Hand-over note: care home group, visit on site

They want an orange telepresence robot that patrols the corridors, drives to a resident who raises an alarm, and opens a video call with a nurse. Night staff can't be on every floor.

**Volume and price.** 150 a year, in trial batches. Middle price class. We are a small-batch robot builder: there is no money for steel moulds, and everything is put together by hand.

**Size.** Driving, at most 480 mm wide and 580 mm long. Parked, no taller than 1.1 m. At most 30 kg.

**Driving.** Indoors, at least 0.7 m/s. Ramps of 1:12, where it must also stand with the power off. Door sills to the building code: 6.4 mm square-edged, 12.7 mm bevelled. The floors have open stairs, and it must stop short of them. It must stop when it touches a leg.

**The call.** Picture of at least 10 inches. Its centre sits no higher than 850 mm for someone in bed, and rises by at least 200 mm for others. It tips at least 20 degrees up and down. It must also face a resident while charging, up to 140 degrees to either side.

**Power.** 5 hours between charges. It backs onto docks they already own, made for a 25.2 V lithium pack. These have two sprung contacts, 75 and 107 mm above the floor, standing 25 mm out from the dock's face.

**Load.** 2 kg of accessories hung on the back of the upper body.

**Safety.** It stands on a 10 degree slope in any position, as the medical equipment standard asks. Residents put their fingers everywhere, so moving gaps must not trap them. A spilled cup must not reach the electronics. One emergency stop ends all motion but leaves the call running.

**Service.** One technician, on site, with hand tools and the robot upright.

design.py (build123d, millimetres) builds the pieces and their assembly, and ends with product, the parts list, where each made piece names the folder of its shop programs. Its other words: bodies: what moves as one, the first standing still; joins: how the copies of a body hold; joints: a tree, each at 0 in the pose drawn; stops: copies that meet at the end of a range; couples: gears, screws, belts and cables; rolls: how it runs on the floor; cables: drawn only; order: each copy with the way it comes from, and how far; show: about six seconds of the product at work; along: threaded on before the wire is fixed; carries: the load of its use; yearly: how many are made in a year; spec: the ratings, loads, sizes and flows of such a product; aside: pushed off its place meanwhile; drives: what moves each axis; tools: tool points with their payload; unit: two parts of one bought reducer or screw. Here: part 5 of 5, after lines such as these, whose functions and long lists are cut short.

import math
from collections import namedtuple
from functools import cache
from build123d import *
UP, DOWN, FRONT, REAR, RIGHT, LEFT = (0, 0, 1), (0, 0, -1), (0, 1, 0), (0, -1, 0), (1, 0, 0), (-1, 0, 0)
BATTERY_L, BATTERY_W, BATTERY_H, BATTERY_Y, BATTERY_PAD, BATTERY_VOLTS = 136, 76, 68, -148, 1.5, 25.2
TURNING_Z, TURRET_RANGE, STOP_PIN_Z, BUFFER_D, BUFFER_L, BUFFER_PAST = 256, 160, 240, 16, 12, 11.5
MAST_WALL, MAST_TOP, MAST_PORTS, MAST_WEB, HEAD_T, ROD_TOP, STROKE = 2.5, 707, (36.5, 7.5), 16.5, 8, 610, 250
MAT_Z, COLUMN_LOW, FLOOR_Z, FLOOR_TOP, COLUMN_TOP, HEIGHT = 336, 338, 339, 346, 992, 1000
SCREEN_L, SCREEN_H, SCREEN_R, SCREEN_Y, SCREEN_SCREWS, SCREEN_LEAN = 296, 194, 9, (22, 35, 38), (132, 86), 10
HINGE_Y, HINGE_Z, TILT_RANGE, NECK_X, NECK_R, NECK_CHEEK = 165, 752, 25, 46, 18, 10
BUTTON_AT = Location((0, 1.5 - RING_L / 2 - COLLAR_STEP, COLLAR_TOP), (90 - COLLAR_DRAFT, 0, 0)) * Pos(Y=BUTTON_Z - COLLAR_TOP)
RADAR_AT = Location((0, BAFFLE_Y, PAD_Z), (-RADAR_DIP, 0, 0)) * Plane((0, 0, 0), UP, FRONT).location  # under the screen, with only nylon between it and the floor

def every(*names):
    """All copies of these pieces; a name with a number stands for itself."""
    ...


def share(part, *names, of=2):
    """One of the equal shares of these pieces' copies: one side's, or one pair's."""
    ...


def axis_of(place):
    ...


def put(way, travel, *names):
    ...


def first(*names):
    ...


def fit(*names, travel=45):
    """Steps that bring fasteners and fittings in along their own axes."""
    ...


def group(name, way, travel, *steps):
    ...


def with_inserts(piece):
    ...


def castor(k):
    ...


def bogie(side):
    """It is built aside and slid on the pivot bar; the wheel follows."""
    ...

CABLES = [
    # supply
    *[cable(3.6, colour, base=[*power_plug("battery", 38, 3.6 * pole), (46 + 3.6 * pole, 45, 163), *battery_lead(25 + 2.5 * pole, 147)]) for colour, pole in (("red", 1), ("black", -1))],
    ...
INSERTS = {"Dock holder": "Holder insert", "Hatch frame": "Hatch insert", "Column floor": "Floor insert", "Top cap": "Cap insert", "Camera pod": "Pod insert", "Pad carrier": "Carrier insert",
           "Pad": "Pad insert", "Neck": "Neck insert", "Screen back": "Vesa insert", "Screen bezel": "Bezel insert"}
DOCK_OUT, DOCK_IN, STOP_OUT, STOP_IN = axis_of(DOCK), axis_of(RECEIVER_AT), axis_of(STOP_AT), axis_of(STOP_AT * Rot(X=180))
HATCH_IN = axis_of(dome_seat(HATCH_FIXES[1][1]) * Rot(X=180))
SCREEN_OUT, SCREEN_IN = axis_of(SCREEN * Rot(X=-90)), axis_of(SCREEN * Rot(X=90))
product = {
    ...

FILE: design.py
    "joins": [
        ["Window-1", "Dock holder-1", "glue"], ["Camera bezel-1", "Rear shell-1", "glue"], *[[copy, "Dome-1", "glue"] for copy in every("Sonar", "Stair sensor", "Hatch frame")],
        *[[bush, "Neck-1", "glue"] for bush in every("Tilt bush")], ["Encoder ring-1", "Turret hub-1", "press"],
        *[[copy, f"Wheel block-{side + 1}", "press"] for side in (0, 1) for copy in share(side, "Pivot bush", "Flange dowel")],  # both are sold oversize for H7 holes
        # by their own adhesive backing
        ["Bumper edge-1", "Dome-1", "glue"], ["Rear edge-1", "Edge carrier-1", "glue"], ["Collar gasket-1", "Upper plate-1", "glue"], ["Switch mat-1", "Column floor-1", "glue"],
        ["Right edge-1", "Dome-1", "glue"], ["Left edge-1", "Dome-1", "glue"], ["Drip hood-1", "Front shell-1", "glue"],
        *[[copy, "Chassis-1", "glue"] for copy in every("Battery pad", "Bogie buffer")], *[[antenna, "Top cap-1", "glue"] for antenna in every("Antenna")],
        *[[pad, "Screen back-1", "glue"] for pad in every("Display pad")],
        ["Deck-1", "Turret shell-1", "glue"],  # removable tape, besides its two screws
        *[[insert, f"{piece}-1", "press"] for piece, name in INSERTS.items() for insert in every(name)],  # knurled, and melted in
        *[[insert, f"Dome lug-{k + 1}", "press"] for k in range(4) for insert in share(k, "Lug insert", of=4)],
        ["Mast grommet-1", "Mast-1", "press"], ["Head grommet-1", "Mast head-1", "press"],  # a second lip snaps behind the wall
    ],
    # Rails, all from the power board. The power button wakes the battery's own switch; the computer reads the button too, and shuts the battery down over CAN.
    #   25.2 V battery, 20 A fuse: the two converters, the stop relays and, behind 1 A, the stop loop; charged at 3 A from the dock's contacts or the socket, through diodes and a 5 A fuse
    #   25.2 V motors, 14 A peak, behind two relays in series: wheels, and behind 5 A turret, lift and tilt; cut off from the battery,
    #     the rail is held under 33 V by a brake shunt (3 A through 10 ohms), which takes the 8 J of full speed; all that hangs on it bears 36 V or more
    #   12 V, 4 A: computer and its fan (1.7 A, 3 A fuse); the axis boards' controllers and the USB hub with all that hangs on it (1.6 A, 2 A fuse)
    #   5 V, 3 A: the axis boards' encoders and sensors (1.5 A fuse); the dome's sensors (1 A fuse)
    # Stop: each relay has its own channel of the stop button, its own transistor and its own watchdog line from the computer, and is off without them; the computer
    #   reads the voltage behind each contact. A stop latches: the button is twisted free, and the power button then resets the loop.
    # Wheel motors, 5 A peak each, with Hall sensors and encoders: wheel drive, one 5 mm cable each. Their brakes, 0.2 A each to open and half of that once open, hang on the stop loop and close with the relays' drop.
    # Bumper edge and rear edge: window comparators take a pressed edge or a broken lead off the wheel drive's forward or reverse enable; it brakes, and may back away
    # Right and left edge: their cores run through the bumper edge's wire duct and share its lead; a pressed edge or a broken lead takes off both enables until it is free.
    #   Turns are held to 40 degrees a second, which moves these edges at 0.18 m/s
    # Stair sensors: their outputs conduct only while they see the floor, and lie in series with the bumper edge, so a step bars the way forward without the computer
    # Speed: 0.8 m/s only where lidar and sonars find 1 m clear, else 0.2 m/s, and 0.1 m/s in reverse, at which the edges' travel is enough to stop
    # Turret motor, held to 0.58 A, with encoder: H-bridge of the base's axis board; read head on port A, rear cliff sensors on B and D, an 8.2 k plug on the mat's port; the other plugs are spare
    # Lift motor, 1.6 A peak, with encoder: H-bridge of the column's axis board, whose comparators block the way down while the switch mat is pressed or unplugged;
    #   limit sensors on port D, radar on C, tilt servo (1.4 A peak) on its own plug, behind a 1 A fuse and a 12 V 2 A regulator; A and B are spare
    # Computer: on RS-485 the stair sensors, sonars and dock receiver; on USB the lidar, and through the hub the cameras, ports, microphones with speakers, and display
    # CAN: computer, battery, wheel drive and both axis boards, which end the bus with 120 ohms
    # Column harness, from the slip ring: one six-core cable (25.2 V, 12 V, 5 V, 0 V, CAN) and one USB-C cable, both of drag-chain grade
    "cables": CABLES,  # plugs, the contacts' ring terminals, ties and service loops are not drawn
    "order": [
        first("Chassis"), put(UP, 40, "Castor post"), *fit("Post screw"),
        put(UP, 40, "Pivot post"), put(RIGHT, 330, "Pivot bar"), *fit(*share(0, "Pillar screw"), "Pivot set screw"),
        put(UP, 40, "Pillar-1", "Pillar-2", "Bogie buffer"), *fit(*share(1, "Pillar screw"), "Pillar stud"),
        *bogie(0), *bogie(1),
        put(UP, 40, "Castor bridge"), *fit("Bridge screw"), castor(2), castor(3), *fit(*share(1, "Castor nut"), "Cliff sensor", "Cliff screw"),
        put(UP, 80, "Battery pad"), put(UP, 80, "Battery strap"), *fit("Strap screw"),
        put(DOWN, 70, "Tray"), *fit("Tray screw"),
        *[step for k in range(4) for step in group(f"dome lug {k + 1}", UP, 60, first(f"Dome lug-{k + 1}"), *fit(*share(k, "Lug insert", of=4), travel=12))],
        *fit("Lug screw", travel=20),
        *group("electronics deck", UP, 60, first("Middle plate"), *fit("Board post"), put(UP, 40, "Power board", "Axis board-1", "Computer", "Wheel drive"), *fit("Board screw", "Unit screw")),
        put(UP, 60, *every("Pillar")[2:]),
        *group("turret joint", UP, 130,
               first("Upper plate"), put(UP, 30, "Bearing housing"),
               *group("turret bearing", UP, 70,
                      first("Turret hub"), put(UP, 30, "Slew outer ring", "Slew inner ring"), put(UP, 30, "Hub clamp"), *fit("Hub screw"),
                      put(DOWN, 30, "Encoder ring"), put(DOWN, 30, "Turret gear"), *fit("Gear screw"),
                      put(UP, 110, "Slip ring", "Slip ring shaft"), *fit("Slip ring screw")),
               put(UP, 50, "Clamp ring"), *fit("Housing screw", "Turret buffer", "Turret buffer screw", "Stop pin"), put(FRONT, 40, "Encoder reader"), *fit("Reader screw", "Hanger"),
               *group("turret drive", DOWN, 40,
                      first("Turret motor", "Turret motor shaft"), put(UP, 30, "Turret motor plate"), *fit("Turret motor screw"), put(UP, 30, "Pinion"), *fit("Pinion set screw")),
               *fit("Hanger washer", "Hanger screw")),
        *fit("Upper screw", "Collar post"), put(UP, 70, "Collar gasket"),
        *group("collar", UP, 70, first("Collar"), put(axis_of(BUTTON_AT), 30, "Power button"), *fit("Button nut")), *fit("Collar screw"),
        *group("mast", UP, 30, first("Turning plate"), put(UP, 30, "Mast", "Guide rod"), *fit("Mast screw", "Rod screw", "Shell post", "Mast grommet"),
               put(DOWN, 30, "Turret floor"), *fit("Turret floor screw")), *fit("Turning screw"),
        *group("turret shell", UP, 480, first("Turret shell"), put(DOWN, 70, "Lidar"), *fit("Lidar screw")), *fit("Shell screw"), put(UP, 440, "Deck"), *fit("Deck screw"),
        *group("column frame", UP, 400,
               first("Spine"), put(REAR, 30, "Rail", "Carriage"), put(FRONT, 30, "Nut strip"), *fit(*share(0, "Rail screw")),
               {**put(REAR, 45, *share(1, "Rail screw")), "aside": {carriage: [0, 0, -STROKE] for carriage in every("Carriage")}},
               *group("column floor", DOWN, 40, *with_inserts("Column floor"), put(DOWN, 20, "Switch mat")), put(FRONT, 30, "Cable clip"),
               *fit("Floor screw", "Clip screw", "Lift buffer", "Lift buffer screw", "Lift buffer nut", "Limit sensor", "Limit screw")),
        *fit("Carriage screw"),
        *group("lift drive", UP, 560,
               first("Lead screw", "Lead nut"), put(DOWN, 290, "Mast head"), *fit("Nut screw", "Head grommet"),
               *group("lift bearing", UP, 60,
                      first("Lift block"), *[put(UP, 30, *share(k, "Lift bearing outer", "Lift bearing inner")) for k in (0, 1)], put(UP, 20, "Lift retainer"), *fit("Lift post")),
               put(UP, 50, "Bearing shim"), put(UP, 50, "Bearing nut"), put(UP, 50, "Coupling"),
               *group("lift motor", UP, 40, first("Lift motor", "Lift motor shaft"), put(DOWN, 30, "Lift motor plate"), *fit("Lift motor screw")),
               *fit("Lift plate screw", "Coupling set screw")),
        put(REAR, 65, "Stop finger"), *fit("Head screw", "Finger screw", "Lift block screw", "Column board post"), put(FRONT, 30, "Axis board-2"), *fit("Column board screw"),
        put(FRONT, 60, "Harness guide"), *fit("Guide screw", travel=60), put(FRONT, 30, "USB hub"), put(REAR, 40, "Rear camera", "Service ports"),
        *fit("USB hub screw", "Rear camera screw", "Ports screw"),
        *group("neck", FRONT, 40, *with_inserts("Neck"), *fit("Tilt bush"), put(REAR, 100, "Servo", "Servo horn"), *fit("Servo screw")), *fit("Neck screw"),
        put(REAR, 50, *share(0, "Shell block")), put(FRONT, 50, *share(1, "Shell block")), *fit("Block screw"),
        *group("cap", UP, 50, *with_inserts("Top cap"), put(DOWN, 40, "Microphones", "Antenna"), *fit("Microphone screw")), *fit("Cap screw"),
        *group("rear shell", REAR, 70, first("Rear shell"), put(FRONT, 60, "Camera bezel"), *fit("Fitting washer", "Fitting screw", "Fitting nut")), *fit("Strip", "Strip screw"),
        *group("front shell", FRONT, 110,
               first("Front shell"), put(FRONT, 30, "Drip hood"),
               *group("pod", FRONT, 30, *with_inserts("Camera pod"), put(REAR, 50, "Front camera"), *fit("Front camera screw")), *fit("Pod screw"),
               *group("pad", FRONT, 30, *with_inserts("Pad carrier"), put(axis_of(RADAR_AT), 30, "Radar"), *fit("Radar screw", "Speaker", "Speaker screw"),
                      *group("cushion", FRONT, 40, *with_inserts("Pad")), *fit("Pad screw")), *fit("Carrier screw")),
        *fit("Front screw", "Trunnion", "Horn screw"),
        put(REAR, 180, "Battery"), *group("rear edge", REAR, 40, first("Edge carrier"), put(REAR, 30, "Rear edge")), *fit("Edge screw"),
        {"group": "dome", "steps": [
            first("Dome"), put(DOCK_OUT, 30, "Charge socket"), *fit("Socket nut"), *group("dock holder", DOCK_IN, 40, *with_inserts("Dock holder")),
            *fit("Contact", "Contact screw", "Contact nut"),
            put(DOCK_OUT, 20, "Window"), put(DOCK_IN, 30, "Dock receiver"), *fit("Receiver screw", "Sonar", "Stair sensor"),
            *group("hatch frame", HATCH_IN, 40, *with_inserts("Hatch frame")), put(FRONT, 40, "Bumper edge"),
            put(RIGHT, 40, "Right edge"), put(LEFT, 40, "Left edge"),
            put(STOP_OUT, 30, "Stop body", "Stop head"), put(STOP_IN, 20, "Stop nut"), put(STOP_IN, 20, "Stop contacts")]},
        {"put": ["@dome"], "path": [[0, 0, 270], [0, 60, 0], [0, 0, 720]]},  # over the column, the way it comes off for service
        *fit("Dome screw", travel=20), put(FRONT, 40, "Hatch"), *fit("Hatch screw"),
        *group("screen", SCREEN_OUT, 60,
               *with_inserts("Screen bezel"), put(SCREEN_IN, 30, "Display"), *group("screen back", SCREEN_IN, 30, *with_inserts("Screen back"), put(SCREEN_OUT, 20, "Display pad")),
               *fit("Corner screw"), put(SCREEN_IN, 30, "Yoke"), *fit("Vesa screw")),
        *fit("Yoke screw"),
    ],
    "show": [
        {"move": {"roll": 450}, "seconds": 1.2},
        {"move": {"turret": -TURRET_RANGE}, "seconds": 1.2},
        {"move": {"lift": STROKE, "tilt": TILT_RANGE - SCREEN_LEAN}, "seconds": 1.5},
        {"move": {"tilt": -TILT_RANGE}, "seconds": 0.8},
        {"move": {"lift": 0, "tilt": 0, "turret": 0}, "seconds": 1.2},
        {"move": {"roll": 0}, "seconds": 1},
    ],
    "spec": {"size": [450, 520, HEIGHT], "grams": 22000, "volts": BATTERY_VOLTS, "watts": 45, "run_hours": 5},
}
